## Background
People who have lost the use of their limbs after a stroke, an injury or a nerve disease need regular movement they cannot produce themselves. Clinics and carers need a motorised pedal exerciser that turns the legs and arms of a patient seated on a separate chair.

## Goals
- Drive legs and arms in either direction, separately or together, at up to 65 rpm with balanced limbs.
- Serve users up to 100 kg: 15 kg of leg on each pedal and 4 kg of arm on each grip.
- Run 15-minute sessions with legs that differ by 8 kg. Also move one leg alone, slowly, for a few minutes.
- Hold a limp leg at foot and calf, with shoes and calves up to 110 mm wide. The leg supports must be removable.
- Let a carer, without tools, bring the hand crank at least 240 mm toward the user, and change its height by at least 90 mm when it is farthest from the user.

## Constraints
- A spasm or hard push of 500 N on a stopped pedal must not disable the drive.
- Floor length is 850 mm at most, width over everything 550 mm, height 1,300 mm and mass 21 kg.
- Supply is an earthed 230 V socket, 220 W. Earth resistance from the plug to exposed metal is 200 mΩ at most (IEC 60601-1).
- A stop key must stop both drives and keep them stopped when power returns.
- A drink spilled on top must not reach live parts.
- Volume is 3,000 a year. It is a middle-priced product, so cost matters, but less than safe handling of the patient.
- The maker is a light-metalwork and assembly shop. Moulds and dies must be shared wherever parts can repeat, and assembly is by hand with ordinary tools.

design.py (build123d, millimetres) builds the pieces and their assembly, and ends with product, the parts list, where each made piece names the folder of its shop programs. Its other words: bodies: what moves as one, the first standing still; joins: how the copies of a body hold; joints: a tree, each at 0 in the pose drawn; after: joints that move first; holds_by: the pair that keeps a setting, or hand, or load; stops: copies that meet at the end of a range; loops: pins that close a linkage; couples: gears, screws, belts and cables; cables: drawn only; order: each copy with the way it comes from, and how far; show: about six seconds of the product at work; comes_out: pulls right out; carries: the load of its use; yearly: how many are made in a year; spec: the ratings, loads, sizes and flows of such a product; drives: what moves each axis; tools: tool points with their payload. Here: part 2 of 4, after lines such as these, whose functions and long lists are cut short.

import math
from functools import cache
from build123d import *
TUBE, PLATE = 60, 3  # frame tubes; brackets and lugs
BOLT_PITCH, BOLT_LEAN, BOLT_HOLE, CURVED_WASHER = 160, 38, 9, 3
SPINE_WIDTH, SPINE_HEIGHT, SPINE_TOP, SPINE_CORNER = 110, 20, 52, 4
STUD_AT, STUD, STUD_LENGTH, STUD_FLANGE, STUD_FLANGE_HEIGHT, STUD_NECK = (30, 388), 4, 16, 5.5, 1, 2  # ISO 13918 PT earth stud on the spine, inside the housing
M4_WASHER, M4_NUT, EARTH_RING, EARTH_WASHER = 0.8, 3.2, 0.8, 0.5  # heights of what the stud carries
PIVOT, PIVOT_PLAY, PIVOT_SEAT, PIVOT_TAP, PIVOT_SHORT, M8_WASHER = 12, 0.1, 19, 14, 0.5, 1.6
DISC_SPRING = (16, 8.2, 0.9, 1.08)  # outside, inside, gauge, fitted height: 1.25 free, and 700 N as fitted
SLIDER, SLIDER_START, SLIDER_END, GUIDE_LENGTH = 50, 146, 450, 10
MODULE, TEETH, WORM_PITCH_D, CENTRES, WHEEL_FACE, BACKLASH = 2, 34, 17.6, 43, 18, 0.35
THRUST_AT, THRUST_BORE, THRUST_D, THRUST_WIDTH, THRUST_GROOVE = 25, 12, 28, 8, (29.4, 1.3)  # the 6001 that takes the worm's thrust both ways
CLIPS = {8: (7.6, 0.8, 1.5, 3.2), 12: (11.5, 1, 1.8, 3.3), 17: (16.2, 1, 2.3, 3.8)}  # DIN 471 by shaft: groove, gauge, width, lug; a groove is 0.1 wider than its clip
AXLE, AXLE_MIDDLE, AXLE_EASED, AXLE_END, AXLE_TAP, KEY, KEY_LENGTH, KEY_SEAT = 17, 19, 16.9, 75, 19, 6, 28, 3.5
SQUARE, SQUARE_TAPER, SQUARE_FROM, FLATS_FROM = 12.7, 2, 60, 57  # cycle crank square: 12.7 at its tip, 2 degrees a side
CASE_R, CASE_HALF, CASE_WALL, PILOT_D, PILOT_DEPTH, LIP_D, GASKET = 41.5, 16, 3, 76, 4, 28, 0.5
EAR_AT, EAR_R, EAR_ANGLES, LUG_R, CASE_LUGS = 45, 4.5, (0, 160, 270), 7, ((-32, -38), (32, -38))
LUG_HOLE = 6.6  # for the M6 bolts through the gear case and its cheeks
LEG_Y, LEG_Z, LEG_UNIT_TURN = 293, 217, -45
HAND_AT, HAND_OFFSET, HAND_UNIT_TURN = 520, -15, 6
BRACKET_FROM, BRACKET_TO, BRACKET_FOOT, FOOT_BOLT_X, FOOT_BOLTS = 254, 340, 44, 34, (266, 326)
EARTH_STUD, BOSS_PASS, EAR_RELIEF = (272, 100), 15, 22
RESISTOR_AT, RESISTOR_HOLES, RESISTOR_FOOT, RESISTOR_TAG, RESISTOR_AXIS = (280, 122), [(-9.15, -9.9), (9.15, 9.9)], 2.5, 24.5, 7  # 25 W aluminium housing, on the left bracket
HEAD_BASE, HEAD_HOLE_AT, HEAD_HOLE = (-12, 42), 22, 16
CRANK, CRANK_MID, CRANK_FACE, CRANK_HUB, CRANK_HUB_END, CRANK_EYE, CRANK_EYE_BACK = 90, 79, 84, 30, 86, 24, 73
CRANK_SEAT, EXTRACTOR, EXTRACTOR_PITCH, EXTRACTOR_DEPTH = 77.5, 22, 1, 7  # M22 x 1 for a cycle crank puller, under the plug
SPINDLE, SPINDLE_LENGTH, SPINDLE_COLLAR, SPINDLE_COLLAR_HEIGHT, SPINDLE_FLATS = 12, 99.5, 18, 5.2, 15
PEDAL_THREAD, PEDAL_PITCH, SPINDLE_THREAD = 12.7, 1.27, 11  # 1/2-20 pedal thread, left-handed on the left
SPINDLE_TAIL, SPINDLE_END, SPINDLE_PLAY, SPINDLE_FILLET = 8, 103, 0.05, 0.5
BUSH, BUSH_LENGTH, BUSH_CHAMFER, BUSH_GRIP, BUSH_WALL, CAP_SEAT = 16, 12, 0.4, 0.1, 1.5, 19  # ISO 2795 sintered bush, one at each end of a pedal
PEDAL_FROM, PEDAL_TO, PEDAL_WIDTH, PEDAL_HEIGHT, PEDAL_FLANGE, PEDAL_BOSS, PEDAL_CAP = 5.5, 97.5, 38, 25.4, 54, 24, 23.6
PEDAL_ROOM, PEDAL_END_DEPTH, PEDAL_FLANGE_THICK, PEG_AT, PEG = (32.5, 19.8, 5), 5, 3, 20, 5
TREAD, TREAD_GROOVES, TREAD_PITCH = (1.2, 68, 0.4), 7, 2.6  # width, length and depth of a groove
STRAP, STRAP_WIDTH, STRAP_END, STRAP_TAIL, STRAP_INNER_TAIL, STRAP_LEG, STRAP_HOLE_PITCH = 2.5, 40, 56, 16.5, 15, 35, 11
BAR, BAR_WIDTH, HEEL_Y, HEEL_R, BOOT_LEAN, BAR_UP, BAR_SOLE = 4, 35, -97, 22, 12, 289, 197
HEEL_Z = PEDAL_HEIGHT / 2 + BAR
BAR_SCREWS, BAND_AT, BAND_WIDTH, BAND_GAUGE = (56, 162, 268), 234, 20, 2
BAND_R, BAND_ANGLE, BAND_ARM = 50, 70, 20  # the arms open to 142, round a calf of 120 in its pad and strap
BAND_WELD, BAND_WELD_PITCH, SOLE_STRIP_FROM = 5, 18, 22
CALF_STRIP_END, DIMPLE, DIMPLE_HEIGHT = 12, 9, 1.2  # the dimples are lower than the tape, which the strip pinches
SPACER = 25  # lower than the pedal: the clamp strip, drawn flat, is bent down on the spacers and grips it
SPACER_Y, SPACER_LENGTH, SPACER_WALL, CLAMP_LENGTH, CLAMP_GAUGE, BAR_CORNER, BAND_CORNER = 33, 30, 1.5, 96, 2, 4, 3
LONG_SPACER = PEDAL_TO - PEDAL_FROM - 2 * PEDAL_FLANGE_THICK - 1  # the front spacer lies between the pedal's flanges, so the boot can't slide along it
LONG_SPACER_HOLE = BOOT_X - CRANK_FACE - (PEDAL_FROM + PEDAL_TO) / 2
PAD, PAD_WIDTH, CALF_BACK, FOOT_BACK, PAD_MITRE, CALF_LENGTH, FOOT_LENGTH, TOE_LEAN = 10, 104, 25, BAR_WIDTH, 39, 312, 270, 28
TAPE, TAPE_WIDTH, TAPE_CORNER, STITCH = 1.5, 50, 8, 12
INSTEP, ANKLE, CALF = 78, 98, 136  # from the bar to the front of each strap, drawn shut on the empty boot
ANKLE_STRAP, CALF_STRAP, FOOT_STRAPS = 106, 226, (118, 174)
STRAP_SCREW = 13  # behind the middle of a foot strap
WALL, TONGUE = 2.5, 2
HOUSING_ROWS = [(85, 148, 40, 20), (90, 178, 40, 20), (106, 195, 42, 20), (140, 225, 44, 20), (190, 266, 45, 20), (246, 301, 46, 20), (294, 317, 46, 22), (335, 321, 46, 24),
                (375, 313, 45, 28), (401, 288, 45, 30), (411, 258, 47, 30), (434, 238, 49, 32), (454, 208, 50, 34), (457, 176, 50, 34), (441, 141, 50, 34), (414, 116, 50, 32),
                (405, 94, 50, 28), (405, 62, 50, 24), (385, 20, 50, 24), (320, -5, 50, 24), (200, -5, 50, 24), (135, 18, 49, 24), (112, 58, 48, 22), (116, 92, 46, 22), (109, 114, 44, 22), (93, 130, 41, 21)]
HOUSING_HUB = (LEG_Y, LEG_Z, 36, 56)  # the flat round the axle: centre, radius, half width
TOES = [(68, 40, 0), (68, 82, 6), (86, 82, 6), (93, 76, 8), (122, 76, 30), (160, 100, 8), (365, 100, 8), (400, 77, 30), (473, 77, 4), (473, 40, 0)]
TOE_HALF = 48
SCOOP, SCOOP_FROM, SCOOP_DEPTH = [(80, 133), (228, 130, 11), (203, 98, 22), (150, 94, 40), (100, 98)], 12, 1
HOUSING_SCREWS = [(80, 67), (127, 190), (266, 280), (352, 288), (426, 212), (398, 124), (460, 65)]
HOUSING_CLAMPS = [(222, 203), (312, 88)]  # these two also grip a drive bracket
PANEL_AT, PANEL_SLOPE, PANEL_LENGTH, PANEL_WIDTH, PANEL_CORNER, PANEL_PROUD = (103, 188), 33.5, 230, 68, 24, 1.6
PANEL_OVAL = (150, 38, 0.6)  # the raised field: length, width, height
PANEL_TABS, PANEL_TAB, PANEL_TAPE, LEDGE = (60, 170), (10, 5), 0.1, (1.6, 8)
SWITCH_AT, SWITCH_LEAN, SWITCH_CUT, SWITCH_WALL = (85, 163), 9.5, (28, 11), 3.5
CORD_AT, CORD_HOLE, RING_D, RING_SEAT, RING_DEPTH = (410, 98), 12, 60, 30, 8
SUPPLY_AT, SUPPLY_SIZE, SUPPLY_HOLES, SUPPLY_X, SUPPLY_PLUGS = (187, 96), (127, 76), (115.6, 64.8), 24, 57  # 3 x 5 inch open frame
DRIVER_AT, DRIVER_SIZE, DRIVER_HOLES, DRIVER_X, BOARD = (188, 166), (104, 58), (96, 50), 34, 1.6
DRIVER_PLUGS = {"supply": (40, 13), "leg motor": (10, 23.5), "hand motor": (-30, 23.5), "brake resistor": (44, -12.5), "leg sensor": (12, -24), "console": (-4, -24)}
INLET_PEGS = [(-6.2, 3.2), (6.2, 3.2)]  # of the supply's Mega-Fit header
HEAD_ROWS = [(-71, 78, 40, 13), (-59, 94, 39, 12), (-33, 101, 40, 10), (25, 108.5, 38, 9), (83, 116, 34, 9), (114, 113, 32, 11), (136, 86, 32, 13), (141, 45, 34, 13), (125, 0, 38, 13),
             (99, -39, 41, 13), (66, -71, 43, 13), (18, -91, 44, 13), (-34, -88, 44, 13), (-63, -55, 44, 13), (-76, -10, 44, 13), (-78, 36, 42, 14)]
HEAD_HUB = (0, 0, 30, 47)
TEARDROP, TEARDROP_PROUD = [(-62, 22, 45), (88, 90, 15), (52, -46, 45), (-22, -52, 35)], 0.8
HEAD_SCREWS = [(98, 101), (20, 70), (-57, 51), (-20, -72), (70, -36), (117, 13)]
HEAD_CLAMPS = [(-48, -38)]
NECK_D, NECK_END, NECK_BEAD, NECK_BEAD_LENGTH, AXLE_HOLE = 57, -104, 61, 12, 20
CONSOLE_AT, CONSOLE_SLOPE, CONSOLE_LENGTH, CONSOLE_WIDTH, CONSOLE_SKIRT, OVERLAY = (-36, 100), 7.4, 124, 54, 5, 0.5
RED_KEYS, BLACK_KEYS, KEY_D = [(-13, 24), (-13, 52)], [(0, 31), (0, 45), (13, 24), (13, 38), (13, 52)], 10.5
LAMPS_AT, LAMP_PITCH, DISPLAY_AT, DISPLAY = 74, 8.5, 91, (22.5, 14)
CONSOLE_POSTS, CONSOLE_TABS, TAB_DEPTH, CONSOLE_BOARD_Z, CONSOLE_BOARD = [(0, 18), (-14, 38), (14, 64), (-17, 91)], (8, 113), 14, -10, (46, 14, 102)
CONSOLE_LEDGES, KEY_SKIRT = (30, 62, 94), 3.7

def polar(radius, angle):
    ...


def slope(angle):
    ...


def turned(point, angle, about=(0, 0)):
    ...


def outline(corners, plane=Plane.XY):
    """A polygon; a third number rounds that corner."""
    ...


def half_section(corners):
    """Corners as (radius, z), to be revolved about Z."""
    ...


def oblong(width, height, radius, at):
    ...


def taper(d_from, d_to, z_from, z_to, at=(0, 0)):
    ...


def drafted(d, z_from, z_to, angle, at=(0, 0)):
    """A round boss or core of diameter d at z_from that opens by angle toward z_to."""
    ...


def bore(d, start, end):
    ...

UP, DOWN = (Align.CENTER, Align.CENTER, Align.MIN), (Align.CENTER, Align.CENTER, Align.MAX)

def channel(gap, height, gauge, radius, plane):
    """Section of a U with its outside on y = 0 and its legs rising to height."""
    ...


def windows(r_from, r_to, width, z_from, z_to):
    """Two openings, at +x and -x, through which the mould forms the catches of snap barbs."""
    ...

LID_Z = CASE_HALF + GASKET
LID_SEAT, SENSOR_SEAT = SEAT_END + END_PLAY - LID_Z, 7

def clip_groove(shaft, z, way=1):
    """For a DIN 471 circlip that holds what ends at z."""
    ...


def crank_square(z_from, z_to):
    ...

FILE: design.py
def cradle(corners, centre, turn):
    """A cheek that takes the gear case by its two lugs and clears its lid."""
    with BuildSketch() as cheek:
        add(outline(corners))
        with Locations(centre):
            Circle(CASE_R + 1.5, mode=Mode.SUBTRACT)
        with Locations(turned(polar(EAR_AT + EAR_R + 1.5 - EAR_RELIEF, EAR_ANGLES[2]), turn, centre)):  # a wide hollow, so that it makes no notch
            Circle(EAR_RELIEF, mode=Mode.SUBTRACT)
        with Locations(*[turned(lug, turn, centre) for lug in CASE_LUGS]):
            Circle(LUG_HOLE / 2, mode=Mode.SUBTRACT)
    return cheek.sketch


def bracket_cheek(side):
    low = SPINE_TOP + 2 * PLATE
    with BuildSketch() as cheek:
        add(cradle([(BRACKET_FROM, low), (BRACKET_TO, low), (BRACKET_TO, 105, 10), (304, 150, 20), (300, 180), (255, 223), (209, 223, 12), (209, 190, 10), (239, 183, 8), (240, 158, 20), (BRACKET_FROM, 140, 20)], (LEG_Y, LEG_Z), LEG_UNIT_TURN))
        with Locations(*HOUSING_CLAMPS):
            Circle((4.5 if side > 0 else BOSS_PASS) / 2, mode=Mode.SUBTRACT)
        if side > 0:
            with Locations(EARTH_STUD):
                Circle(4.5 / 2, mode=Mode.SUBTRACT)
    return cheek.sketch


RESISTOR_SCREWS = [(RESISTOR_AT[0] + x, RESISTOR_AT[1] - y) for x, y in RESISTOR_HOLES]


def drive_bracket(side):
    a, b, z = CASE_HALF, CASE_HALF + PLATE, SPINE_TOP
    with BuildPart() as bracket:
        extrude(Pos(0, 0, a) * bracket_cheek(side), PLATE, dir=(0, 0, 1))
        extrude(outline([(z + 3 * PLATE, a), (z, a, 2 * PLATE), (z, BRACKET_FOOT), (z + PLATE, BRACKET_FOOT), (z + PLATE, b, PLATE), (z + 3 * PLATE, b)], Plane.YZ.offset(BRACKET_FROM)), BRACKET_TO - BRACKET_FROM)
        add([bore(6.6, (y, z, FOOT_BOLT_X), (y, z + PLATE, FOOT_BOLT_X)) for y in FOOT_BOLTS], mode=Mode.SUBTRACT)
        if side < 0:
            add([bore(3, (*hole, a), (*hole, b)) for hole in RESISTOR_SCREWS], mode=Mode.SUBTRACT)  # M3
            mirror(about=Plane.XY, mode=Mode.REPLACE)
    return bracket.part


def make_right_drive_bracket():
    return drive_bracket(1)


def make_left_drive_bracket():
    return drive_bracket(-1)


HEAD_FLOOR = SLIDER_END - HAND_AT


def head_cheek(side):
    low, (front, back) = HEAD_FLOOR + 2 * PLATE, HEAD_BASE
    with BuildSketch() as cheek:
        add(cradle([(front, low), (back, low), (back, low + 8, 3), (47, -44, 6), (47, -22, 6), (-61, -22, 10), (-61, -49, 10), (front, low + 6, 3)], (0, 0), HAND_UNIT_TURN))
        with Locations(*HEAD_CLAMPS):
            Circle((4.5 if side < 0 else BOSS_PASS) / 2, mode=Mode.SUBTRACT)
    return cheek.sketch


def make_head_bracket():
    front, back = HEAD_BASE
    with BuildPart() as bracket:
        extrude(channel(2 * CASE_HALF, 2 * PLATE + 1, PLATE, PLATE, Plane((back, HEAD_FLOOR, 0), x_dir=(0, 0, 1), z_dir=(-1, 0, 0))), back - front)
        extrude(Pos(0, 0, CASE_HALF) * head_cheek(1), PLATE, dir=(0, 0, 1))
        extrude(Pos(0, 0, -CASE_HALF) * head_cheek(-1), PLATE, dir=(0, 0, -1))
        add(bore(HEAD_HOLE, (HEAD_HOLE_AT, HEAD_FLOOR, 0), (HEAD_HOLE_AT, HEAD_FLOOR + PLATE, 0)), mode=Mode.SUBTRACT)  # for the harness
    return bracket.part


# ---------------------------------------------------------------- cranks and pedals

def crank_forging():
    """z = 0 on the dies' parting; the arm lies along x."""
    with BuildPart() as crank:
        with BuildSketch() as plan:
            Polygon((0, -12), (CRANK, -8.5), (CRANK, 8.5), (0, 12), align=None)
        extrude(amount=4, taper=10)
        extrude(plan.sketch, -4, taper=10)
        for x, d, low, high in ((0, CRANK_HUB, SQUARE_FROM, CRANK_HUB_END), (CRANK, CRANK_EYE, CRANK_EYE_BACK, CRANK_FACE)):
            low, high = low - CRANK_MID, high - CRANK_MID
            revolve(half_section([(x, low), (x + d / 2 + low * slope(5.5), low, 1.5), (x + d / 2, 0), (x + d / 2 - high * slope(7), high, 1.5), (x, high)]), Axis((x, 0, 0), (0, 0, 1)))
    return crank.part


def crank_arm():
    """The screw draws it up the square's taper, and its seat stands clear of the axle's end. A puller screws into the recess and pushes on that end."""
    with BuildPart() as crank:
        add(crank_forging())
        with Locations((0, 0, CRANK_HUB_END - CRANK_MID)):
            Cylinder((EXTRACTOR - EXTRACTOR_PITCH) / 2, CRANK_HUB_END - CRANK_SEAT, align=DOWN, mode=Mode.SUBTRACT)
            Cylinder(EXTRACTOR / 2, EXTRACTOR_DEPTH, align=DOWN, mode=Mode.SUBTRACT)  # M22 x 1
        add(Pos(0, 0, -CRANK_MID) * crank_square(SQUARE_FROM, CRANK_SEAT), mode=Mode.SUBTRACT)
        with Locations((CRANK, 0)):
            Hole(PEDAL_THREAD / 2)
    return crank.part


def make_right_crank_arm():
    return crank_arm()


def make_left_crank_arm():
    """Tapped left-handed."""
    return crank_arm()


def plug_skirt(d):
    """Soft, with a barb that is squeezed in its recess. z = 0 under the rim."""
    r = d / 2
    return half_section([(r - 1.1, 0), (r - 1, -3), (r - 0.2, -3), (r + 0.35, -2.2), (r + 0.35, -1), (r + 0.15, -0.8), (r + 0.15, 0)])


PLUG_RIM = EXTRACTOR / 2 + 1.3


def make_plug():
    """Its barb catches in the puller's thread."""
    with BuildPart() as plug:
        revolve(half_section([(0, 0), (PLUG_RIM, 0), (PLUG_RIM - 0.2, 1.4, 0.8), (0, 1.4)]), Axis.Z)
        revolve(plug_skirt(EXTRACTOR - EXTRACTOR_PITCH / 2), Axis.Z)
    return plug.part


def make_pedal_cap():
    """Covers the whole boss of the pedal's end."""
    with BuildPart() as cap:
        with BuildSketch():
            RectangleRounded(PEDAL_CAP, PEDAL_CAP, 7.8)
        extrude(amount=1.4, taper=5)
        fillet(cap.faces().sort_by(Axis.Z)[-1].edges(), 0.6)
        revolve(plug_skirt(CAP_SEAT), Axis.Z)
    return cap.part


THREAD_BLANK = PEDAL_THREAD - 0.65 * PEDAL_PITCH


def spindle():
    """z = 0 on the collar that seats on the crank; a 15 mm pedal spanner takes its flats."""
    r, collar, tail, thread = (SPINDLE - SPINDLE_PLAY) / 2, SPINDLE_COLLAR / 2, SPINDLE_TAIL / 2, PEDAL_THREAD / 2
    with BuildPart() as pin:
        revolve(half_section([(0, -SPINDLE_THREAD), (thread, -SPINDLE_THREAD), (thread, -1.5), (THREAD_BLANK / 2, -1.5), (THREAD_BLANK / 2, 0), (collar, 0), (collar, SPINDLE_COLLAR_HEIGHT),
                              (r, SPINDLE_COLLAR_HEIGHT, SPINDLE_FILLET), (r, SPINDLE_LENGTH), (tail, SPINDLE_LENGTH), (tail, SPINDLE_END), (0, SPINDLE_END)]), Axis.Z)
        with Locations(*[(0, way * (SPINDLE_FLATS + SPINDLE) / 2) for way in (1, -1)]):
            Box(SPINDLE_COLLAR, SPINDLE, SPINDLE_COLLAR_HEIGHT, align=UP, mode=Mode.SUBTRACT)
        add(clip_groove(SPINDLE_TAIL, SPINDLE_LENGTH + M8_WASHER), mode=Mode.SUBTRACT)
    return pin.part


def make_right_spindle():
    return spindle()


def make_left_spindle():
    """Its thread is rolled left-handed."""
    return spindle()


PEDAL_BOSS_END = SPINDLE_END + 0.7
OUTER_BUSH_END = SPINDLE_LENGTH - 0.3
INNER_HUB_END, OUTER_HUB_END, BUSH_HUB = PEDAL_FROM + BUSH_LENGTH + BUSH_WALL, OUTER_BUSH_END - BUSH_LENGTH - BUSH_WALL, BUSH + 2 * BUSH_WALL


def bush_seat(mouth, way):
    """A bush is pressed in from the mouth, past a lead-in and down to a shoulder that clears the spindle. The seat is bored after moulding."""
    r, floor, end = (BUSH - BUSH_GRIP) / 2, mouth + way * BUSH_LENGTH, mouth + way * (BUSH_LENGTH + BUSH_WALL)
    return spun([(0, mouth), (r + 0.5, mouth), (r, mouth + way * 0.5), (r, floor), (SPINDLE / 2 + 0.5, floor), (SPINDLE / 2 + 0.5, end), (0, end)])


def pedal_room():
    """What the slide forms: the hollow, the end piece's seat and a pocket on each side of the inner bush's hub."""
    w, h, r = PEDAL_ROOM
    with BuildPart() as room:
        loft([oblong(w - less, h - less, r - less / 2, Pos(0, 0, z)) for z, less in ((INNER_HUB_END, 1.4), (PEDAL_TO - PEDAL_END_DEPTH, 0), (PEDAL_TO + 1, 0))], ruled=True)
        with BuildSketch(Plane.XY.offset(INNER_HUB_END)) as pockets:
            RectangleRounded(w - 1.4, h - 1.4, r - 0.7)
            Circle(BUSH_HUB / 2, mode=Mode.SUBTRACT)
            fillet(pockets.vertices().filter_by(lambda tip: abs(tip.X) < SPINDLE / 2), 0.9)
        extrude(amount=PEDAL_FROM + PEDAL_FLANGE_THICK - INNER_HUB_END, taper=1)
    return room.part


def make_pedal_body():
    """Pedal and hand grip alike: z along the spindle from the crank's face, y up."""
    def section(width, z):
        a, b = width / 2, PEDAL_HEIGHT / 2
        return outline([(a, 0), (a - 1.2, b, 8), (1.2 - a, b, 8), (-a, 0), (1.2 - a, -b, 8), (a - 1.2, -b, 8)], Plane.XY.offset(z))
    with BuildPart() as pedal:
        loft([section(PEDAL_WIDTH + more, z) for z, more in ((PEDAL_FROM + 1, 1.5), (PEDAL_FROM + 14, 0), (PEDAL_TO - 14, 0), (PEDAL_TO - 1, 2.5))], ruled=True)
        with Locations(*[(way * (PEDAL_WIDTH / 2 + 17.7), 0, (PEDAL_FROM + PEDAL_TO) / 2 + k * 17) for way in (1, -1) for k in (-1.5, -0.5, 0.5, 1.5)]):
            for turn in (90, -90):  # finger hollows
                Cone(19, 19.4, PEDAL_HEIGHT, rotation=(turn, 0, 0), align=UP, mode=Mode.SUBTRACT)
        for z, way in ((PEDAL_FROM, -1), (PEDAL_TO, 1)):
            for up in (1, -1):  # flange
                loft([outline([(-half, z - way * lean), (half, z - way * lean), (half, z - way * (PEDAL_FLANGE_THICK - lean)), (-half, z - way * (PEDAL_FLANGE_THICK - lean))], Plane.XZ.offset(up * y)) for y, half, lean in ((0, PEDAL_FLANGE / 2, 0), (PEDAL_HEIGHT / 2 - 0.1, PEDAL_FLANGE / 2 - 1, 0.13))])
            for x in (-PEG_AT, PEG_AT):  # headed pegs for the strap
                neck, head = z + way * STRAP, z + way * (STRAP + 1.8)
                revolve(half_section([(x, z - way), (x + PEG / 2, z - way), (x + PEG / 2, neck), (x + PEG / 2 + 1.2, neck), (x + PEG / 2 + 1.2, neck + way * 0.6), (x + 1.5, head), (x, head)]), Axis((x, 0, 0), (0, 0, 1)))
        for up in (1, -1):  # tread
            with BuildSketch(Plane((0, up * PEDAL_HEIGHT / 2, (PEDAL_FROM + PEDAL_TO) / 2), x_dir=(1, 0, 0), z_dir=(0, -up, 0))):
                with GridLocations(TREAD_PITCH, 0, TREAD_GROOVES, 1):
                    Rectangle(*TREAD[:2])
            extrude(amount=TREAD[2], mode=Mode.SUBTRACT)
        add([pedal_room(), bush_seat(PEDAL_FROM, 1)], mode=Mode.SUBTRACT)
    return pedal.part


def make_pedal_end():
    """Closes the hollow and carries the outer bush; a washer and a circlip on the spindle keep it in."""
    (w, h, r), mouth = PEDAL_ROOM, PEDAL_BOSS_END - 3
    with BuildPart() as end:
        loft([oblong(w - less, h - less, r - less / 2, Pos(0, 0, PEDAL_TO - z)) for z, less in ((PEDAL_END_DEPTH, 0.6), (3, -0.06), (0, -0.06))], ruled=True)
        with BuildSketch(Plane.XY.offset(PEDAL_TO)):
            RectangleRounded(PEDAL_BOSS, PEDAL_BOSS, 8)
        extrude(amount=PEDAL_BOSS_END - PEDAL_TO, taper=2)
        add(drafted(BUSH_HUB, PEDAL_TO - PEDAL_END_DEPTH, OUTER_HUB_END, -1))
        add([bush_seat(OUTER_BUSH_END, -1), taper(CAP_SEAT - 0.4, CAP_SEAT, OUTER_BUSH_END, mouth), bore(CAP_SEAT, (0, 0, mouth), (0, 0, PEDAL_BOSS_END))], mode=Mode.SUBTRACT)
        with BuildSketch(Plane.XY.offset(PEDAL_TO - PEDAL_END_DEPTH)):  # cored to an even wall
            RectangleRounded(w - 3.6, h - 3.6, r - 1.8)
            Circle(BUSH_HUB / 2 + 0.2, mode=Mode.SUBTRACT)
            Rectangle(BUSH, h, mode=Mode.SUBTRACT)
        extrude(amount=PEDAL_END_DEPTH - 1.5, taper=2, mode=Mode.SUBTRACT)
    return end.part


def strap_leg(outer):
    """One end of the strap, down to where the loop begins; the outer one is adjustable."""
    a, b = STRAP_END / 2, STRAP_WIDTH / 2
    tail = STRAP_TAIL if outer else STRAP_INNER_TAIL
    with BuildSketch() as leg:
        add(outline([(-a, tail, 6), (-a, -20, 15), (-b, -STRAP_LEG), (b, -STRAP_LEG), (a, -20, 15), (a, tail, 6)]))
        if outer:
            with Locations((0, PEDAL_BOSS / 2 + 0.3)):
                RectangleRounded(PEDAL_BOSS + 0.6, 43, 8, align=(Align.CENTER, Align.MAX), mode=Mode.SUBTRACT)
        else:
            Circle(SPINDLE_COLLAR / 2 + 1, mode=Mode.SUBTRACT)
        with GridLocations(2 * PEG_AT, STRAP_HOLE_PITCH, 2, 3 if outer else 1):
            Circle(PEG / 2, mode=Mode.SUBTRACT)
    return leg.sketch


def make_pedal_strap():
    middle, r = (PEDAL_FROM + PEDAL_TO) / 2, (PEDAL_TO - PEDAL_FROM) / 2
    with BuildPart() as strap:
        for z, outer in ((PEDAL_FROM - STRAP, False), (PEDAL_TO, True)):
            extrude(Pos(0, 0, z) * strap_leg(outer), STRAP, dir=(0, 0, 1))
        with BuildSketch(Plane.YZ):
            with Locations((-STRAP_LEG, middle)):
                Circle(r + STRAP)
                Circle(r, mode=Mode.SUBTRACT)
                Rectangle(2 * r, 3 * r, align=(Align.MIN, Align.CENTER), mode=Mode.SUBTRACT)
        extrude(amount=STRAP_WIDTH / 2, both=True)
    return strap.part


# ---------------------------------------------------------------- boots

UPRIGHT = Pos(0, HEEL_Y, HEEL_Z) * Rot(BOOT_LEAN, 0, 0)  # z up the bar's inner face
SOLE = Pos(0, HEEL_Y, HEEL_Z) * Rot(90, 0, 0) * Rot(0, 180, 0)  # z forward on the bar's top face, y up
MITRE = (90 + BOOT_LEAN) / 2


SOLE_SCREWS = [z - STRAP_SCREW for z in FOOT_STRAPS]


def make_boot_bar():
    """One strip: the sole, the heel and the upright behind the calf."""
    heel, toe = (HEEL_Y, HEEL_Z), HEEL_Y + BAR_SOLE
    with BuildPart() as bar:
        extrude(outline([(*heel, HEEL_R), turned((0, BAR_UP), BOOT_LEAN, heel), turned((-BAR, BAR_UP), BOOT_LEAN, heel), (HEEL_Y - BAR / slope(MITRE), HEEL_Z - BAR, HEEL_R + BAR), (toe, HEEL_Z - BAR), (toe, HEEL_Z)], Plane.YZ), BAR_WIDTH / 2, both=True)
        fillet([e for e in bar.edges().filter_by(GeomType.LINE) if abs(e.length - BAR) < 0.01], BAR_CORNER)
        add([UPRIGHT * bore(4.5, (0, 1, z), (0, -2 * BAR, z)) for z in BAR_SCREWS], mode=Mode.SUBTRACT)
        with Locations(*[Pos(0, HEEL_Y + z, HEEL_Z - BAR) * Rot(180, 0, 0) for z in SOLE_SCREWS]):  # ISO 10642 M4
            CounterSinkHole(4.5 / 2, 9 / 2, BAR, 90)
    return bar.part


def make_sole_strip():
    """Screwed to the bar through both foot straps, so that the foot is tied to steel. y = 0 at the heel."""
    with BuildPart() as strip:
        with BuildSketch():
            with Locations((0, (SOLE_STRIP_FROM + BAR_SOLE) / 2)):
                RectangleRounded(BAR_WIDTH, BAR_SOLE - SOLE_STRIP_FROM, BAR_CORNER)
            with Locations(*[(0, y) for y in SOLE_SCREWS]):
                Circle(4 / 2, mode=Mode.SUBTRACT)  # M4
        extrude(amount=PLATE)
    return strip.part

CALF_STRIP_LENGTH, CALF_STRIP_AT = BAR_SCREWS[-1] - BAR_SCREWS[0] + 2 * CALF_STRIP_END, (BAR_SCREWS[0] + BAR_SCREWS[-1]) / 2


def make_calf_strip():
    """The calf and ankle straps pass behind it, so that the shin is tied to steel. Its dimples are screwed to the bar; z = 0 under the pad."""
    with BuildPart() as strip:
        with BuildSketch():
            RectangleRounded(CALF_BACK, CALF_STRIP_LENGTH, BAR_CORNER)
        extrude(amount=PLATE)
        with Locations(*[(0, z - CALF_STRIP_AT) for z in BAR_SCREWS]):
            add(taper(DIMPLE + 2 * DIMPLE_HEIGHT, DIMPLE, PLATE, PLATE + DIMPLE_HEIGHT))
            add(taper(DIMPLE + 2 * DIMPLE_HEIGHT, DIMPLE, 0, DIMPLE_HEIGHT), mode=Mode.SUBTRACT)
            Hole(4 / 2)  # M4
    return strip.part


def make_calf_band():
    """Flat across the bar's back, and open toward the front."""
    with BuildPart() as band:
        with BuildSketch():
            with BuildLine():
                back = Line((0, BAND_GAUGE / 2), (BAR_WIDTH / 2, BAND_GAUGE / 2))
                bow = JernArc(back @ 1, back % 1, BAND_R + BAND_GAUGE / 2, BAND_ANGLE)
                PolarLine(bow @ 1, BAND_ARM, BAND_ANGLE)
            trace(line_width=BAND_GAUGE)
            mirror(about=Plane.YZ)
        extrude(amount=BAND_WIDTH / 2, both=True)
        fillet(band.edges().filter_by(lambda e: abs(e.length - BAND_GAUGE) < 0.01).group_by(Axis.Y)[-1], BAND_CORNER)
        add([bore(BAND_WELD, (x, 0, 0), (x, BAND_GAUGE, 0)) for x in (-BAND_WELD_PITCH / 2, BAND_WELD_PITCH / 2)], mode=Mode.SUBTRACT)  # plug welds
    return band.part


def box_spacer(length, hole):
    with BuildPart() as spacer:
        with BuildSketch(Plane.YZ):
            RectangleRounded(SPACER, SPACER, 2 * SPACER_WALL)
            RectangleRounded(SPACER - 2 * SPACER_WALL, SPACER - 2 * SPACER_WALL, SPACER_WALL, mode=Mode.SUBTRACT)
        extrude(amount=length / 2, both=True)
        with Locations((hole, 0)):
            Cylinder(5.5 / 2, SPACER, align=DOWN, mode=Mode.SUBTRACT)
    return spacer.part


def make_spacer():
    return box_spacer(SPACER_LENGTH, 0)


def make_long_spacer():
    return box_spacer(LONG_SPACER, LONG_SPACER_HOLE)


def make_clamp_strip():
    with BuildPart() as strip:
        with BuildSketch():
            RectangleRounded(BAR_WIDTH, CLAMP_LENGTH, BAR_CORNER)
            with GridLocations(0, 2 * SPACER_Y, 1, 2):
                Circle(5.5 / 2, mode=Mode.SUBTRACT)
        extrude(amount=CLAMP_GAUGE)
    return strip.part


CALF_INSIDE, FOOT_INSIDE = DIMPLE_HEIGHT + PLATE + PAD, TAPE + PLATE + PAD  # the pads' inner faces, from the bar
CALF_HEEL = (CALF_INSIDE, (FOOT_INSIDE - CALF_INSIDE * polar(1, BOOT_LEAN)[1]) / polar(1, BOOT_LEAN)[0])  # where those faces meet
FOOT_HEEL = turned(CALF_HEEL, BOOT_LEAN)[::-1]


def on_line(start, rate, y):
    return y, start[1] + (y - start[0]) * rate


ANKLE_EDGE, SHIN_EDGE, INSTEP_EDGE = ANKLE - TAPE_CORNER, CALF - TAPE_CORNER + 9, INSTEP - TAPE_CORNER
CALF_SIDE = [CALF_HEEL, on_line(CALF_HEEL, 1 / slope(2 * MITRE - PAD_MITRE), ANKLE_EDGE), (ANKLE_EDGE, ANKLE_STRAP + TAPE_WIDTH / 2, 40),
             (*on_line((0, CALF_LENGTH), -slope(BOOT_LEAN), SHIN_EDGE), 15), on_line((0, CALF_LENGTH), -slope(BOOT_LEAN), CALF_INSIDE)]
FOOT_SIDE = [FOOT_HEEL, on_line(FOOT_HEEL, 1 / slope(PAD_MITRE), INSTEP_EDGE), (*on_line((FOOT_INSIDE, FOOT_LENGTH), -slope(TOE_LEAN), INSTEP_EDGE), 15), (FOOT_INSIDE, FOOT_LENGTH)]


def pad(back, side):
    """Foam sheet, bent to a trough that is open along its whole front and spreads to take the limb. side: its outline, from the heel."""
    half, floor = PAD_WIDTH / 2 - PAD, side[0][0]
    with BuildPart() as room:
        extrude(outline([(-half, CALF_LENGTH), (-half, floor, half - back / 2), (half, floor, half - back / 2), (half, CALF_LENGTH)]), CALF_LENGTH, dir=(0, 0, 1))
        extrude(outline(side, Plane.YZ), PAD_WIDTH, both=True, mode=Mode.INTERSECT)
    with BuildPart() as trough:
        thicken(room.faces().filter_by(lambda face: abs(face.normal_at().Z) < 0.01 and face.normal_at().Y < 0.01), PAD)
    return trough.part


def make_calf_pad():
    return pad(CALF_BACK, CALF_SIDE)


def make_foot_pad():
    return pad(FOOT_BACK, FOOT_SIDE)


def strap_seam(back):
    """Where the loop tape begins, just past the pad's bend."""
    return TAPE + (PAD_WIDTH - back) / 2 + 2


def wrap(front, back, layer):
    """The way of the first or the second layer of tape round a pad."""
    def round_pad(t):
        a, r = PAD_WIDTH / 2 + t, (PAD_WIDTH - back) / 2 + t
        return outline([(-a, TAPE - t, r), (a, TAPE - t, r), (a, front + t, TAPE_CORNER + t), (-a, front + t, TAPE_CORNER + t)])
    return round_pad(layer * TAPE) - round_pad((layer - 1) * TAPE)


def hook_strap(front, back):
    """Hook tape: from the seam on the right, behind the steel strip, up the left side and over the front, where it ends free."""
    with BuildPart() as strap:
        with BuildSketch():
            add(wrap(front, back, 1))
            with Locations((PAD_WIDTH / 2 - TAPE_CORNER - 2, strap_seam(back) + STITCH)):
                Rectangle(PAD_WIDTH, front, align=Align.MIN, mode=Mode.SUBTRACT)
        extrude(amount=TAPE_WIDTH / 2, both=True)
    return strap.part


def loop_strap(front, back):
    """Loop tape, sewn on at the seam. It laps the hook tape by 130 to 180: it peels right open, and lets out by 80 or more with 50 still lapped."""
    with BuildPart() as strap:
        with BuildSketch():
            add(wrap(front, back, 2))
            with Locations((0, strap_seam(back))):
                Rectangle(2 * PAD_WIDTH, front, align=(Align.CENTER, Align.MAX), mode=Mode.SUBTRACT)
        extrude(amount=TAPE_WIDTH / 2, both=True)
    return strap.part


def make_calf_hook_strap():
    return hook_strap(CALF, CALF_BACK)


def make_calf_loop_strap():
    return loop_strap(CALF, CALF_BACK)


def make_ankle_hook_strap():
    return hook_strap(ANKLE, CALF_BACK)


def make_ankle_loop_strap():
    return loop_strap(ANKLE, CALF_BACK)


def make_foot_hook_strap():
    with BuildPart() as strap:
        add(hook_strap(INSTEP, FOOT_BACK))
        add(bore(4.5, (0, -1, STRAP_SCREW), (0, 2 * TAPE, STRAP_SCREW)), mode=Mode.SUBTRACT)
    return strap.part


def make_foot_loop_strap():
    return loop_strap(INSTEP, FOOT_BACK)


# ---------------------------------------------------------------- shells

EDGE_ROUND = [(0, 0), (0.15, 0.022), (0.32, 0.055), (0.5, 0.11), (0.67, 0.2), (0.82, 0.38), (0.94, 0.7), (1, 1.1)]  # share of the half width, share of the edge's reach
CROWN = (0.25, 0.6, 1)  # steps from the shoulder to the flat round the axle


def seam(rows, count=56):
    """Evenly spaced stations on the smooth closed curve through the rows: (point, inward direction, half width, edge)."""
    n = len(rows)
    steps = [math.dist(rows[k][:2], rows[(k + 1) % n][:2]) for k in range(n)]
    rates = [[(b - a) / steps[k] for a, b in zip(rows[k], rows[(k + 1) % n])] for k in range(n)]
    bends = [[(p * steps[k] + q * steps[k - 1]) / (steps[k] + steps[k - 1]) for p, q in zip(rates[k - 1], rates[k])] for k in range(n)]
    spots = []
    for i in range(count):
        s, k = i * sum(steps) / count, 0
        while s > steps[k]:
            s, k = s - steps[k], k + 1
        t, h = s / steps[k], steps[k]
        spots.append([(1 + 2 * t) * (1 - t) ** 2 * a + t * (1 - t) ** 2 * h * p + t * t * (3 - 2 * t) * b + t * t * (t - 1) * h * q for a, b, p, q in zip(rows[k], rows[(k + 1) % n], bends[k], bends[(k + 1) % n])])
    points = [Vector(*spot[:2]) for spot in spots]
    return [(points[i], (points[(i + 1) % count] - points[i - 1]).cross(Vector(0, 0, 1)).normalized(), *spots[i][2:]) for i in range(count)]


def ring(points):
    """A closed curve in two lengths."""
    n, half = len(points), len(points) // 2
    heading = lambda i: ((points[(i + 1) % n] - points[i - 1]) * 8 - points[(i + 2) % n] + points[i - 2]) / 12
    return Wire([Edge.make_spline([points[(i + k) % n] for k in range(half + 1)], [heading(i) / pace, heading(half - i) / pace], parameters=[k * pace for k in range(half + 1)], scale=False) for i, pace in ((0, 1), (half, 2))])


def rim(rows, inset):
    return Face(ring([point + inward * inset for point, inward, _, _ in seam(rows)[::-1]]))


def hull(rows, hub, wall=0.0):
    """Half a housing, from its seam on z = 0 to the flat round the axle; with wall, what lies so far inside it."""
    stations, centre = seam(rows), Vector(*hub[:2])
    n = len(stations)
    grid = [[point + inward * (reach * edge) + Vector(0, 0, rise * half) for point, inward, half, edge in stations] for rise, reach in EDGE_ROUND]
    shoulder = grid[-1]
    spokes = [(Vector(p.X, p.Y) - centre).normalized() for p in shoulder]
    flat = [centre + sum((spokes[(i + k) % n] * (10 - abs(k)) for k in range(-9, 10)), Vector()).normalized() * hub[2] for i in range(n)]
    for t in CROWN:
        for _ in range(round(14 * t)):  # the outline's dents fade toward the middle
            shoulder = [(shoulder[i - 1] + shoulder[i] * 2 + shoulder[(i + 1) % n]) / 4 for i in range(n)]
        grid.append([Vector(p.X + (q.X - p.X) * t, p.Y + (q.Y - p.Y) * t, hub[3] - (hub[3] - p.Z) * (1 - t) ** 1.8) for p, q in zip(shoulder, flat)])
    inside = [[p + inward * wall for p, (_, inward, _, _) in zip(grid[0], stations)]]
    for j in range(1, len(grid) - 1):
        inside.append([p + (grid[j][(i + 1) % n] - grid[j][i - 1]).cross(grid[j + 1][i] - grid[j - 1][i]).normalized() * wall for i, p in enumerate(grid[j])])
    inside.append([p - Vector(0, 0, wall) for p in grid[-1]])
    rings, turn = [ring(points) for points in inside], len(EDGE_ROUND) - 1
    return Solid(Shell([*Shell.make_loft(rings[:turn + 1]).faces(), *Shell.make_loft(rings[turn:]).faces(), Face(rings[0]), Face(rings[-1])])).fix()


@cache
def housing_hull(wall=0.0):
    return hull(HOUSING_ROWS, HOUSING_HUB, wall)


@cache
def head_hull(wall=0.0):
    return hull(HEAD_ROWS, HEAD_HUB, wall)


def toes(wall=0.0):
    with BuildPart() as block:
        extrude(Face(outline(TOES).outer_wire().offset_2d(-wall)) if wall else outline(TOES), TOE_HALF - wall, dir=(0, 0, 1), taper=1)
        if not wall:
            fillet(block.faces().sort_by(Axis.Z)[-1].edges().filter_by(lambda e: e.center().Y > 45), 2.5)
    return block.part


def height(body, at):
    return max(point.Z for point, _ in body.find_intersection_points(Axis((*at, 0), (0, 0, 1))))


def prism(sketch, low, high, lean=0.0):
    with BuildPart() as block:
        extrude(Pos(0, 0, low) * sketch, high - low, dir=(0, 0, 1), taper=lean)
    return block.part


def slab(length, depth, half, at, turn):
    """A drafted pad on the seam, with its outer face at the given point."""
    return prism(oblong(length, depth, 0.8, Pos(*at) * Rot(0, 0, turn) * Pos(0, -depth / 2)), 0, half, 1)


POST_SPLIT, SCREW_FLOOR, TAB = 12, 3, 2  # the long bosses reach past the seam, so that the short ones can be cored to the wall


def screw_posts(screws, clamps, screwed, room):
    """Bosses and their holes. The screwed half has long bosses with deep wells; the other takes the threads."""
    bosses, holes = [], []
    for at in screws + clamps:
        if screwed:
            tip = -CASE_HALF if at in clamps else -POST_SPLIT
            bosses.append(drafted(11.4, tip, 60, 0.55, at))
            holes += [drafted(7.8, tip + SCREW_FLOOR, 61, 0.55, at), bore(4.2, (*at, tip - 1), (*at, tip + SCREW_FLOOR + 1))]
        else:
            tip = CASE_HALF + PLATE if at in clamps else POST_SPLIT
            bosses.append(drafted(7.4, tip, 60, 0.55, at))
            holes.append(drafted(3.4, tip, height(room, at) - 0.5, -0.55, at))
    return bosses, holes


def stand_offs(places, tip, room):
    """Bosses for 2.9 mm screws."""
    return [drafted(5.6, tip, 60, 0.55, at) for at in places], [drafted(2.5, tip, min(height(room, at) - 0.5, tip + 22), -0.55, at) for at in places]


def ledge(at, turn, start):
    """A short rib on a shell's wall, from the given height outward; a plate's rim rests on it at the given point."""
    return prism(oblong(*LEDGE, 0.3, Pos(*at) * Rot(0, 0, turn) * Pos(0, -LEDGE[1] / 2 - 0.1)), start, 60, -0.55)


def corners_of(centre, pitch):
    return [(centre[0] + a * pitch[0] / 2, centre[1] + b * pitch[1] / 2) for a in (-1, 1) for b in (-1, 1)]


def panel_outline(length=PANEL_LENGTH, width=PANEL_WIDTH, corner=PANEL_CORNER):
    with BuildPart() as block:
        with BuildSketch(Plane((*PANEL_AT, 0), x_dir=(*polar(1, PANEL_SLOPE), 0), z_dir=(*polar(1, PANEL_SLOPE + 90), 0)).offset(-14)):
            with Locations((PANEL_LENGTH / 2, 0)):
                RectangleRounded(length, width, corner)
        extrude(amount=50)
    return block.part


PANEL = Pos(*PANEL_AT) * Rot(0, 0, PANEL_SLOPE)


def panel_tabs():
    """The points of the seam where the panel's two tabs go in, in the panel's own frame."""
    hits = [housing_hull().find_intersection_points(Axis((*turned((x, -20), PANEL_SLOPE, PANEL_AT), 1), (*polar(1, PANEL_SLOPE + 90), 0))) for x in PANEL_TABS]
    return [(x, round(max((PANEL.inverse() * Pos(point)).position.Y for point, _ in found), 1)) for x, found in zip(PANEL_TABS, hits)]


def housing_openings():
    nose = Pos(*SWITCH_AT) * Rot(0, 0, 90 - SWITCH_LEAN)
    behind = [slab(SWITCH_CUT[0] + 5, 12, 11, turned((SWITCH_WALL - 0.2, 0), -SWITCH_LEAN, SWITCH_AT), 90 - SWITCH_LEAN), slab(19, 12, 12, (CORD_AT[0] - 4.8, CORD_AT[1]), -90)]
    notches = [PANEL * Solid.make_box(PANEL_TAB[0] + 0.6, 10, TONGUE + TAB / 2 + 0.8, Plane((x - PANEL_TAB[0] / 2 - 0.3, y - 7, -TONGUE - 0.5))) for x, y in panel_tabs()]
    return [*notches, *[Pos(0, 0, -TONGUE - 0.5) * relief for relief in behind], nose * Solid.make_box(SWITCH_CUT[0], 10, SWITCH_CUT[1], Plane((-SWITCH_CUT[0] / 2, -8, -SWITCH_CUT[1] / 2))),
            bore(CORD_HOLE, (CORD_AT[0] - 10, CORD_AT[1], 0), (CORD_AT[0] + 3, CORD_AT[1], 0)), drafted(RING_SEAT - 0.1, 60, 40, 0.55, (LEG_Y, LEG_Z))]


FLOOR = Plane((0, SPINE_TOP, 0), z_dir=(0, 1, -slope(0.55)))  # the open underside, with its draft


def tongue(rows, screwed):
    """The seam's step: a tongue on one half, and its room in the other. In the lower housing, butyl cord fills the gap at its tip."""
    return prism(rim(rows, 1.1) - rim(rows, WALL + 1), -1, TONGUE + 0.3) if screwed else prism(rim(rows, 1.3) - rim(rows, WALL - 0.15), -TONGUE, 0)


def housing_shell(side):
    """The lower housing is screwed from the left."""
    screwed = side < 0
    pads = [slab(SWITCH_CUT[0] + 8, SWITCH_WALL, 10, SWITCH_AT, 90 - SWITCH_LEAN), slab(22, 5, 11, CORD_AT, -90)]
    with BuildPart() as scoop:
        add(prism(outline(SCOOP), SCOOP_FROM, 70))
        add(Pos(0, 0, -SCOOP_DEPTH) * housing_hull(), mode=Mode.SUBTRACT)
    with BuildPart() as room:
        add([housing_hull(WALL), toes(WALL)])
    bosses, holes = screw_posts(HOUSING_SCREWS, HOUSING_CLAMPS, screwed, room.part)
    if not screwed:
        for places, tip in ((corners_of(SUPPLY_AT, SUPPLY_HOLES), SUPPLY_X), (corners_of(DRIVER_AT, DRIVER_HOLES), DRIVER_X)):
            more, pilots = stand_offs(places, tip, room.part)
            bosses, holes = bosses + more, holes + pilots
    above_toes = Solid.make_box(600, 300, 20, Plane((0, CORD_AT[1] + 14, -10)))
    with BuildPart() as shell:
        add([housing_hull(), toes()])
        add(room.part.cut(*bosses, drafted(RING_SEAT + 3.6, HOUSING_HUB[3] - RING_DEPTH, 60, 1, (LEG_Y, LEG_Z))), mode=Mode.SUBTRACT)
        add(pads)
        add(scoop.part, mode=Mode.SUBTRACT)
        add(tongue(HOUSING_ROWS, screwed) & above_toes, mode=Mode.SUBTRACT if screwed else Mode.ADD)
        if screwed:
            add([boss.split(Plane.XY, keep=Keep.BOTTOM) for boss in bosses])
        add([*holes, *housing_openings()], mode=Mode.SUBTRACT)
        split(bisect_by=FLOOR, keep=Keep.TOP)
        if side < 0:
            mirror(about=Plane.XY, mode=Mode.REPLACE)
    return shell.part


def make_right_housing_shell():
    return housing_shell(1)


def make_left_housing_shell():
    return housing_shell(-1)


def tab(at, turn, reach, hole=3.2):
    """A fin on the seam's plane with a screw hole at the given point; it rises by reach into its plate."""
    with BuildPart() as fin:
        loft([oblong(w, t, 0.3, Plane((0, y, 0), x_dir=(1, 0, 0), z_dir=(0, 1, 0))) for y, w, t in ((-4.5, 8.5, TAB - 0.15), (reach, 10, TAB + 0.25))])
        if hole:
            Hole(hole / 2)
    return Pos(*at) * Rot(0, 0, turn) * fin.part


def make_top_panel():
    """A cap on sealing tape over the closed shells and their seam. x runs up the slope and y out of the housing."""
    length, width, rise = PANEL_OVAL
    with BuildPart() as panel:
        add(housing_hull(-PANEL_PROUD) & panel_outline())
        add(housing_hull(-PANEL_PROUD - rise) & panel_outline(length, width, width / 2 - 1))
        add(housing_hull(-PANEL_TAPE), mode=Mode.SUBTRACT)
        mirror(about=Plane.XY)
        add(PANEL.inverse() * panel.part, mode=Mode.REPLACE)
        for x, y in panel_tabs():
            loft([oblong(PANEL_TAB[0] - less, TAB - less / 4, 0.3, Plane((x, y + up, 0), x_dir=(1, 0, 0), z_dir=(0, 1, 0))) for up, less in ((-PANEL_TAB[1], 1.6), (1.3, 0))])
    return panel.part


RING_SKIRT, RING_ARM, RING_CATCH = RING_SEAT / 2 - 0.2, 5, -RING_DEPTH - 0.3


def ring_windows():
    return windows(RING_SKIRT, RING_SKIRT + 0.9, RING_ARM, RING_CATCH, 4)


def make_axle_ring():
    r, catch = RING_SKIRT, RING_CATCH
    with BuildPart() as arms:
        revolve(half_section([(r - 1.3, -1), (r - 1.15, catch - 3), (r - 0.4, catch - 3), (r + 0.8, catch - 0.5), (r + 0.8, catch), (r, catch), (r, -1)]), Axis.Z)
        extrude(outline([(-RING_ARM / 2 + 0.15, catch - 3), (RING_ARM / 2 - 0.15, catch - 3), (RING_ARM / 2, -1), (-RING_ARM / 2, -1)], Plane.YZ), RING_SEAT, both=True, mode=Mode.INTERSECT)
    with BuildPart() as disc:
        revolve(half_section([(AXLE_HOLE / 2, 0.3), (r - 1.4, 0.3), (r - 1.3, -1), (r, -1), (r, 0), (RING_D / 2, 0), (RING_D / 2 - 0.2, 1.6, 1), (AXLE_HOLE / 2 + 0.2, 2.6)]), Axis.Z)
        add(arms.part)
        add(ring_windows(), mode=Mode.SUBTRACT)
    return disc.part


CONSOLE = Pos(*CONSOLE_AT) * Rot(0, 0, CONSOLE_SLOPE) * Location(Plane((0, 0, 0), x_dir=(0, 0, 1), z_dir=(0, 1, 0)))
CONSOLE_TAB_HOLES = [turned((y, -TAB_DEPTH), CONSOLE_SLOPE, CONSOLE_AT) for y in CONSOLE_TABS]


def console_outline(less=0.0):
    with BuildSketch() as shape:
        with Locations((0, CONSOLE_LENGTH / 2)):
            RectangleRounded(CONSOLE_WIDTH - 2 * less, CONSOLE_LENGTH - 2 * less, 22 - less)
    return shape.sketch


def neck(d, top):
    return bore(d, (-HAND_OFFSET, NECK_END - (d < NECK_D), 0), (-HAND_OFFSET, top, 0))


def neck_bead(wall=0.0):
    """The ring at the neck's end; with wall, its hollow."""
    low, high, r = NECK_END + wall, NECK_END + NECK_BEAD_LENGTH - wall, NECK_BEAD / 2 - wall
    root = SLIDER / 2 if wall else NECK_D / 2
    return Pos(-HAND_OFFSET, 0) * Rot(-90, 0, 0) * spun([(0, low), (root, low), (r, low + 1.5, 1.5), (r, high - 1.5, 1.5), (root - 0.5, high), (0, high)])


def head_openings():
    return [CONSOLE * prism(console_outline(-0.3), -7.5, 6), neck(SLIDER + 0.4, HEAD_FLOOR - 4) + neck_bead(WALL), bore(AXLE_HOLE, (0, 0, 35), (0, 0, 60))]


def head_shell(side):
    """The head is screwed from the right."""
    screwed = side > 0
    bosses, holes = screw_posts(HEAD_SCREWS, HEAD_CLAMPS, screwed, head_hull(WALL))
    if not screwed:
        more, pilots = stand_offs(CONSOLE_TAB_HOLES, TAB / 2, head_hull(WALL))
        bosses, holes = bosses + more, holes + pilots
    ledges = [ledge(turned((y, -CONSOLE_SKIRT), CONSOLE_SLOPE, CONSOLE_AT), CONSOLE_SLOPE, CONSOLE_BOARD[0] / 2 + 0.6) for y in CONSOLE_LEDGES]
    window, *openings = head_openings()
    with BuildPart() as collar:
        add([neck(NECK_D, HEAD_FLOOR - 4), neck_bead()])
        split(bisect_by=Plane.XY, keep=Keep.TOP)
    with BuildPart() as shell:
        add([head_hull(), collar.part])
        add(prism(outline(TEARDROP), 30, 60) & (Pos(0, 0, TEARDROP_PROUD) * head_hull()))
        add(head_hull(WALL).cut(*bosses, *ledges), mode=Mode.SUBTRACT)
        add(tongue(HEAD_ROWS, screwed), mode=Mode.SUBTRACT if screwed else Mode.ADD)
        if screwed:
            add([boss.split(Plane.XY, keep=Keep.BOTTOM) for boss in bosses])
        add([*holes, window.cut(*ledges), *openings], mode=Mode.SUBTRACT)
        if side < 0:
            mirror(about=Plane.XY, mode=Mode.REPLACE)
    return shell.part


def make_right_head_shell():
    return head_shell(1)


def make_left_head_shell():
    return head_shell(-1)


LAMPS = [(k * LAMP_PITCH, LAMPS_AT) for k in range(-2, 3)]


def console_windows(key_hole):
    with BuildSketch() as windows:
        with Locations(*RED_KEYS, *BLACK_KEYS):
            Circle(key_hole / 2)
        with Locations(*LAMPS):
            Circle(3 / 2)
        with Locations((0, DISPLAY_AT)):
            RectangleRounded(DISPLAY[0] + 1, DISPLAY[1] + 1, 0.8)
    return windows.sketch


def make_console_plate(hole=3.2):
    with BuildPart() as plate:
        add(prism(console_outline(), -CONSOLE_SKIRT, 0, 1.5))
        add(prism(console_outline(2), -CONSOLE_SKIRT, -WALL, 1.5), mode=Mode.SUBTRACT)
        add(prism(console_outline(2), -OVERLAY, 0), mode=Mode.SUBTRACT)
        add([drafted(5.6, CONSOLE_BOARD_Z, -1, 1, at) for at in CONSOLE_POSTS])
        add([drafted(2.45, CONSOLE_BOARD_Z, -WALL, -0.6, at) for at in CONSOLE_POSTS], mode=Mode.SUBTRACT)
        add([Plane.YZ * tab((y, -TAB_DEPTH), 0, TAB_DEPTH - 2, hole) for y in CONSOLE_TABS])
        extrude(console_windows(KEY_D + 0.7), -WALL, mode=Mode.SUBTRACT)
    return plate.part


def make_overlay():
    with BuildPart() as overlay:
        with BuildSketch():
            add(console_outline(2.3))
            add(console_windows(KEY_D + 0.5), mode=Mode.SUBTRACT)
        extrude(amount=OVERLAY)
    return overlay.part


def make_key():
    """Pushed on a 6 x 6 x 9.5 tactile switch, and captive by its flange under the plate; z = 0 on the stem's top."""
    r = KEY_D / 2
    with BuildPart() as key:
        revolve(half_section([(0, 0), (1.72, 0), (1.72, -2.6), (1.9, -3), (2.8, -3), (2.9, 0), (r - 1.3, 0), (r - 1.1, -KEY_SKIRT), (r + 0.95, -KEY_SKIRT), (r + 0.9, 1.1 - KEY_SKIRT), (r, 1.1 - KEY_SKIRT), (r - 0.1, 1.3, 0.9), (0, 1.7)]), Axis.Z)
    return key.part


def make_console_board():
    width, low, high = CONSOLE_BOARD
    with BuildPart() as board:
        with BuildSketch():
            with Locations((0, (low + high) / 2)):
                Rectangle(width, high - low)
            with Locations(*CONSOLE_POSTS):
                Circle(3.2 / 2, mode=Mode.SUBTRACT)
        extrude(amount=BOARD)
    return board.part


def make_driver_board():
    with BuildPart() as board:
        with BuildSketch():
            Rectangle(*DRIVER_SIZE)
            with GridLocations(*DRIVER_HOLES, 2, 2):
                Circle(3.2 / 2, mode=Mode.SUBTRACT)
            with Locations(DRIVER_PLUGS["supply"]), Locations(*INLET_PEGS):
                Circle(3 / 2, mode=Mode.SUBTRACT)
        extrude(amount=BOARD)
    return board.part


# ---------------------------------------------------------------- bought parts

def screw(d, length, head, rise, drive, point=False):
    """A round-headed screw with a hexagon socket, or a cross recess if drive is 0."""
    tip = [(0, -length), (0.1 * d, -length), (d / 2, 0.8 * d - length)] if point else [(0, -length), (d / 2 - 0.5, -length), (d / 2, 0.5 - length)]
    with BuildPart() as part:
        revolve(half_section([*tip, (d / 2, 0), (head / 2, 0), (head / 2, rise * (0.15 if drive else 0.5)), (head * 0.42, rise * (0.6 if drive else 0.8)), (head * 0.26, rise), (0, rise)]), Axis.Z)
        with BuildSketch(Plane.XY.offset(rise)):
            if drive:
                RegularPolygon(drive / 2, 6, major_radius=False)
            else:
                Rectangle(0.48 * head, 0.11 * head)
                Rectangle(0.11 * head, 0.48 * head)
        extrude(amount=-0.6 * rise, mode=Mode.SUBTRACT)
    return part.part


def button_screw(d, length):
    return screw(d, length, *{4: (7.6, 2.2, 2.5), 5: (9.5, 2.75, 3), 6: (10.5, 3.3, 4), 8: (14, 4.4, 5)}[d])


def crank_screw():
    """Its flange spans the corners of the crank's square."""
    with BuildPart() as part:
        add(button_screw(8, 16))
        Cylinder(17.8 / 2, 1.5, align=UP)
    return part.part


def tapping_screw(d, length):
    return screw(d, length, 1.9 * d, 0.83 * d, 0, point=True)


def nut(d, flats, thick, crown=0.0, domed=False):
    with BuildPart() as part:
        with BuildSketch():
            RegularPolygon(flats / 2, 6, major_radius=False)
        extrude(amount=thick)
        if domed:
            revolve(half_section([(0, thick), (0.47 * flats, thick), (0.47 * flats, 2 * d, 0.45 * flats), (0, 2 * d)]), Axis.Z)
        elif crown:
            add(taper(0.94 * flats, 0.8 * flats, thick, crown))
        Cylinder(d / 2, 1.3 * d if domed else 3 * d, align=UP, mode=Mode.SUBTRACT)
    return part.part


def washer(hole, outside, thick):
    with BuildPart() as part:
        Cylinder(outside / 2, thick, align=UP)
        Hole(hole / 2)
    return part.part


def curved_washer(radius):
    """Its hollow face lies on a round of that radius about the x axis."""
    with BuildPart() as part:
        add(bore(18, (0, 0, radius - 3), (0, 0, radius + CURVED_WASHER)))
        add(bore(8.5, (0, 0, 0), (0, 0, 2 * radius)), mode=Mode.SUBTRACT)
        Cylinder(radius, 30, rotation=(0, 90, 0), mode=Mode.SUBTRACT)
    return part.part


def carriage_bolt():
    with BuildPart() as bolt:
        revolve(half_section([(0, -75), (3.3, -75), (4, -74.3), (4, -53), (3.6, -53), (3.6, 0), (10, 0), (7.5, 2.2), (4, 3.9), (0, 4.5)]), Axis.Z)
        Box(8, 8, 5, align=DOWN)
    return bolt.part


def circlip(shaft):
    groove, gauge, width, lug = CLIPS[shaft]
    inner, gap = groove / 2, 0.23 * shaft
    with BuildPart() as clip:
        with BuildSketch():
            with Locations((0, 0.2 * width)):
                Circle(inner + 0.8 * width)
            with Locations((0, -0.6 * inner)):
                Rectangle(gap + 1.6 * lug, inner + lug, align=(Align.CENTER, Align.MAX))
            Circle(inner + lug, mode=Mode.INTERSECT)
            Circle(inner, mode=Mode.SUBTRACT)
            Rectangle(gap, 2 * shaft, align=(Align.CENTER, Align.MAX), mode=Mode.SUBTRACT)
            with Locations(*[(way * (gap / 2 + 0.4 * lug), -inner - 0.25 * lug) for way in (1, -1)]):
                Circle(0.2 * lug, mode=Mode.SUBTRACT)
        extrude(amount=gauge)
    return clip.part


def bore_circlip():
    outer = THRUST_GROOVE[0] / 2
    with BuildPart() as clip:
        with BuildSketch():
            Circle(outer)
            with Locations((0, -0.6)):
                Circle(outer - 2.3, mode=Mode.SUBTRACT)
            with Locations((0, -outer)):
                Rectangle(13, 10.4)
            Circle(outer, mode=Mode.INTERSECT)
            Rectangle(5.4, 2 * outer, align=(Align.CENTER, Align.MAX), mode=Mode.SUBTRACT)
            with Locations((-4.6, -11.5), (4.6, -11.5)):
                Circle(2 / 2, mode=Mode.SUBTRACT)
        extrude(amount=THRUST_GROOVE[1] - 0.1)
    return clip.part


def disc_spring():
    outside, inside, gauge, fitted = DISC_SPRING
    return spun([(outside / 2, 0), (outside / 2, gauge), (inside / 2, fitted), (inside / 2, fitted - gauge)])


def hexagon_bolt(d, length, flats, head):
    with BuildPart() as bolt:
        with BuildSketch():
            RegularPolygon(flats / 2, 6, major_radius=False)
        extrude(amount=head)
        Cylinder(d / 2, length, align=DOWN)
    return bolt.part


def countersunk_screw(d, length):
    """z = 0 on the head's top."""
    with BuildPart() as part:
        revolve(half_section([(0, -length), (d / 2 - 0.4, -length), (d / 2, 0.4 - length), (d / 2, -0.62 * d), (1.12 * d, 0), (0, 0)]), Axis.Z)
        with BuildSketch():
            RegularPolygon(0.31 * d, 6, major_radius=False)
        extrude(amount=-0.4 * d, mode=Mode.SUBTRACT)
    return part.part


def parallel_key():
    with BuildPart() as key:
        with BuildSketch(Plane.YZ):
            SlotOverall(KEY_LENGTH, KEY, rotation=90)
        extrude(amount=KEY)
    return key.part


def spun(corners):
    with BuildPart() as part:
        revolve(half_section(corners), Axis.Z)
    return part.part


def grommet(hole, opening, panel):
    """z = 0 under its flange; the tapered lip goes in first."""
    r, inside = hole / 2, opening / 2
    return spun([(inside, -panel - 3), (r - 0.5, -panel - 3), (r + 1, -panel), (r, -panel), (r, 0), (r + 2.5, 0), (r + 2.5, 2, 0.8), (inside, 2)])


def pedal_bush():
    with BuildPart() as bush:
        add(washer(SPINDLE, BUSH, BUSH_LENGTH))
        chamfer(bush.edges().filter_by(GeomType.CIRCLE), BUSH_CHAMFER)
    return bush.part

def brake_resistor():
    """z = 0 on its base; the tags lie along x."""
    with BuildPart() as resistor:
        Box(27, 14, 2 * RESISTOR_AXIS, align=UP)
        with Locations(*[(x, y / 2) for x, y in RESISTOR_HOLES]):
            Box(8.7, 18, RESISTOR_FOOT, align=UP)
        with Locations(*[(*hole, RESISTOR_FOOT) for hole in RESISTOR_HOLES]):
            Hole(3.2 / 2)
        add(bore(2, (-RESISTOR_TAG, 0, RESISTOR_AXIS), (RESISTOR_TAG, 0, RESISTOR_AXIS)))
    return resistor.part


def hall_switch():
    with BuildPart() as sensor:
        Cylinder(8 / 2, LID_Z + SENSOR_SEAT - WHEEL_FACE / 2 - 2, align=DOWN)
        with BuildSketch():
            RegularPolygon(10 / 2, 6, major_radius=False)
        extrude(amount=5)
    return sensor.part


def rocker_frame():
    long, wide = (size - 0.2 for size in SWITCH_CUT)
    with BuildPart() as frame:
        Box(31, 14, 2, align=UP)
        Box(long, wide, 19, align=DOWN)
        for way in (1, -1):  # snap wings
            extrude(half_section([(way * (long / 2 - 1), -SWITCH_WALL - 0.1), (way * (long / 2 + 0.8), -SWITCH_WALL - 0.1), (way * (long / 2 - 1), -SWITCH_WALL - 9)]), 3, both=True)
        with Locations((-9, 0, -19), (0, 0, -19), (9, 0, -19)):
            Box(0.8, 6.3, 8, align=DOWN)
        with Locations((0, 0, -3)):
            Box(23, 9, 6, align=UP, mode=Mode.SUBTRACT)
    return frame.part


def rocker_paddle():
    with BuildPart() as paddle:
        extrude(half_section([(-11.4, -3), (11.4, -3), (11.4, 2.6), (0, 3.2), (-11.4, 6.5)]), 4.4, both=True)
    return paddle.part


def power_supply():
    """z = 0 under its board."""
    with BuildPart() as supply:
        Box(*SUPPLY_SIZE, BOARD, align=UP)
        with Locations((0, 0, BOARD)):
            Box(36, 34, 31, align=UP)  # transformer
            with Locations((0, 33), (0, -33)):
                Box(90, 6, 32, align=UP)  # heat sinks
            with Locations((-35, 0)):
                Cylinder(12.5, 30, align=UP)
            with Locations((34, -11), (34, 0), (34, 11)):
                Cylinder(5, 24, align=UP)
            with Locations((-SUPPLY_PLUGS, 0), (SUPPLY_PLUGS, 0)):
                Box(8, 24, 11, align=UP)  # mains and output plugs
        with GridLocations(*SUPPLY_HOLES, 2, 2):
            Hole(3.5 / 2)
    return supply.part


def ring_terminal():
    with BuildPart() as terminal:
        add(washer(4.3, 8, EARTH_RING))
        with Locations((5.5, 0)):
            Box(5, 2.8, EARTH_RING, align=UP)
        add(bore(3.3, (7, 0, 1.7), (15, 0, 1.7)))
    return terminal.part


def weld_stud():
    """z = 0 on the sheet; the thread runs out in a neck above the flange."""
    r, flange = STUD / 2, STUD_FLANGE / 2
    return spun([(0, 0), (flange, 0), (flange, STUD_FLANGE_HEIGHT), (r - 0.2, STUD_FLANGE_HEIGHT), (r - 0.2, STUD_NECK), (r, STUD_NECK), (r, STUD_LENGTH - 0.4), (r - 0.4, STUD_LENGTH), (0, STUD_LENGTH)])


def mains_plug():
    with BuildPart() as plug:
        revolve(half_section([(0, -48), (5, -48), (7, -30), (17, -18, 8), (18.4, 0), (18.4, 17), (0, 17)]), Axis.Z)
        with GridLocations(19, 0, 2, 1):
            Cylinder(2.4, 36, align=UP)
    return plug.part


def tactile_switch():
    with BuildPart() as switch:
        Box(6, 6, 3.6, align=UP)
        Cylinder(1.75, 9.5, align=UP)
    return switch.part


def led_display():
    with BuildPart() as display:
        Box(DISPLAY[0] - 4, DISPLAY[1] - 3, 3, align=UP)
        with Locations((0, 0, 2.4)):
            Box(*DISPLAY, 7.2, align=UP)
    return display.part


# ---------------------------------------------------------------- where things stand

SIDE = Location(Plane.YZ)  # x along the machine, y up, z across to the right
FLIP = Rot(0, 180, 0)  # from the right side to the left
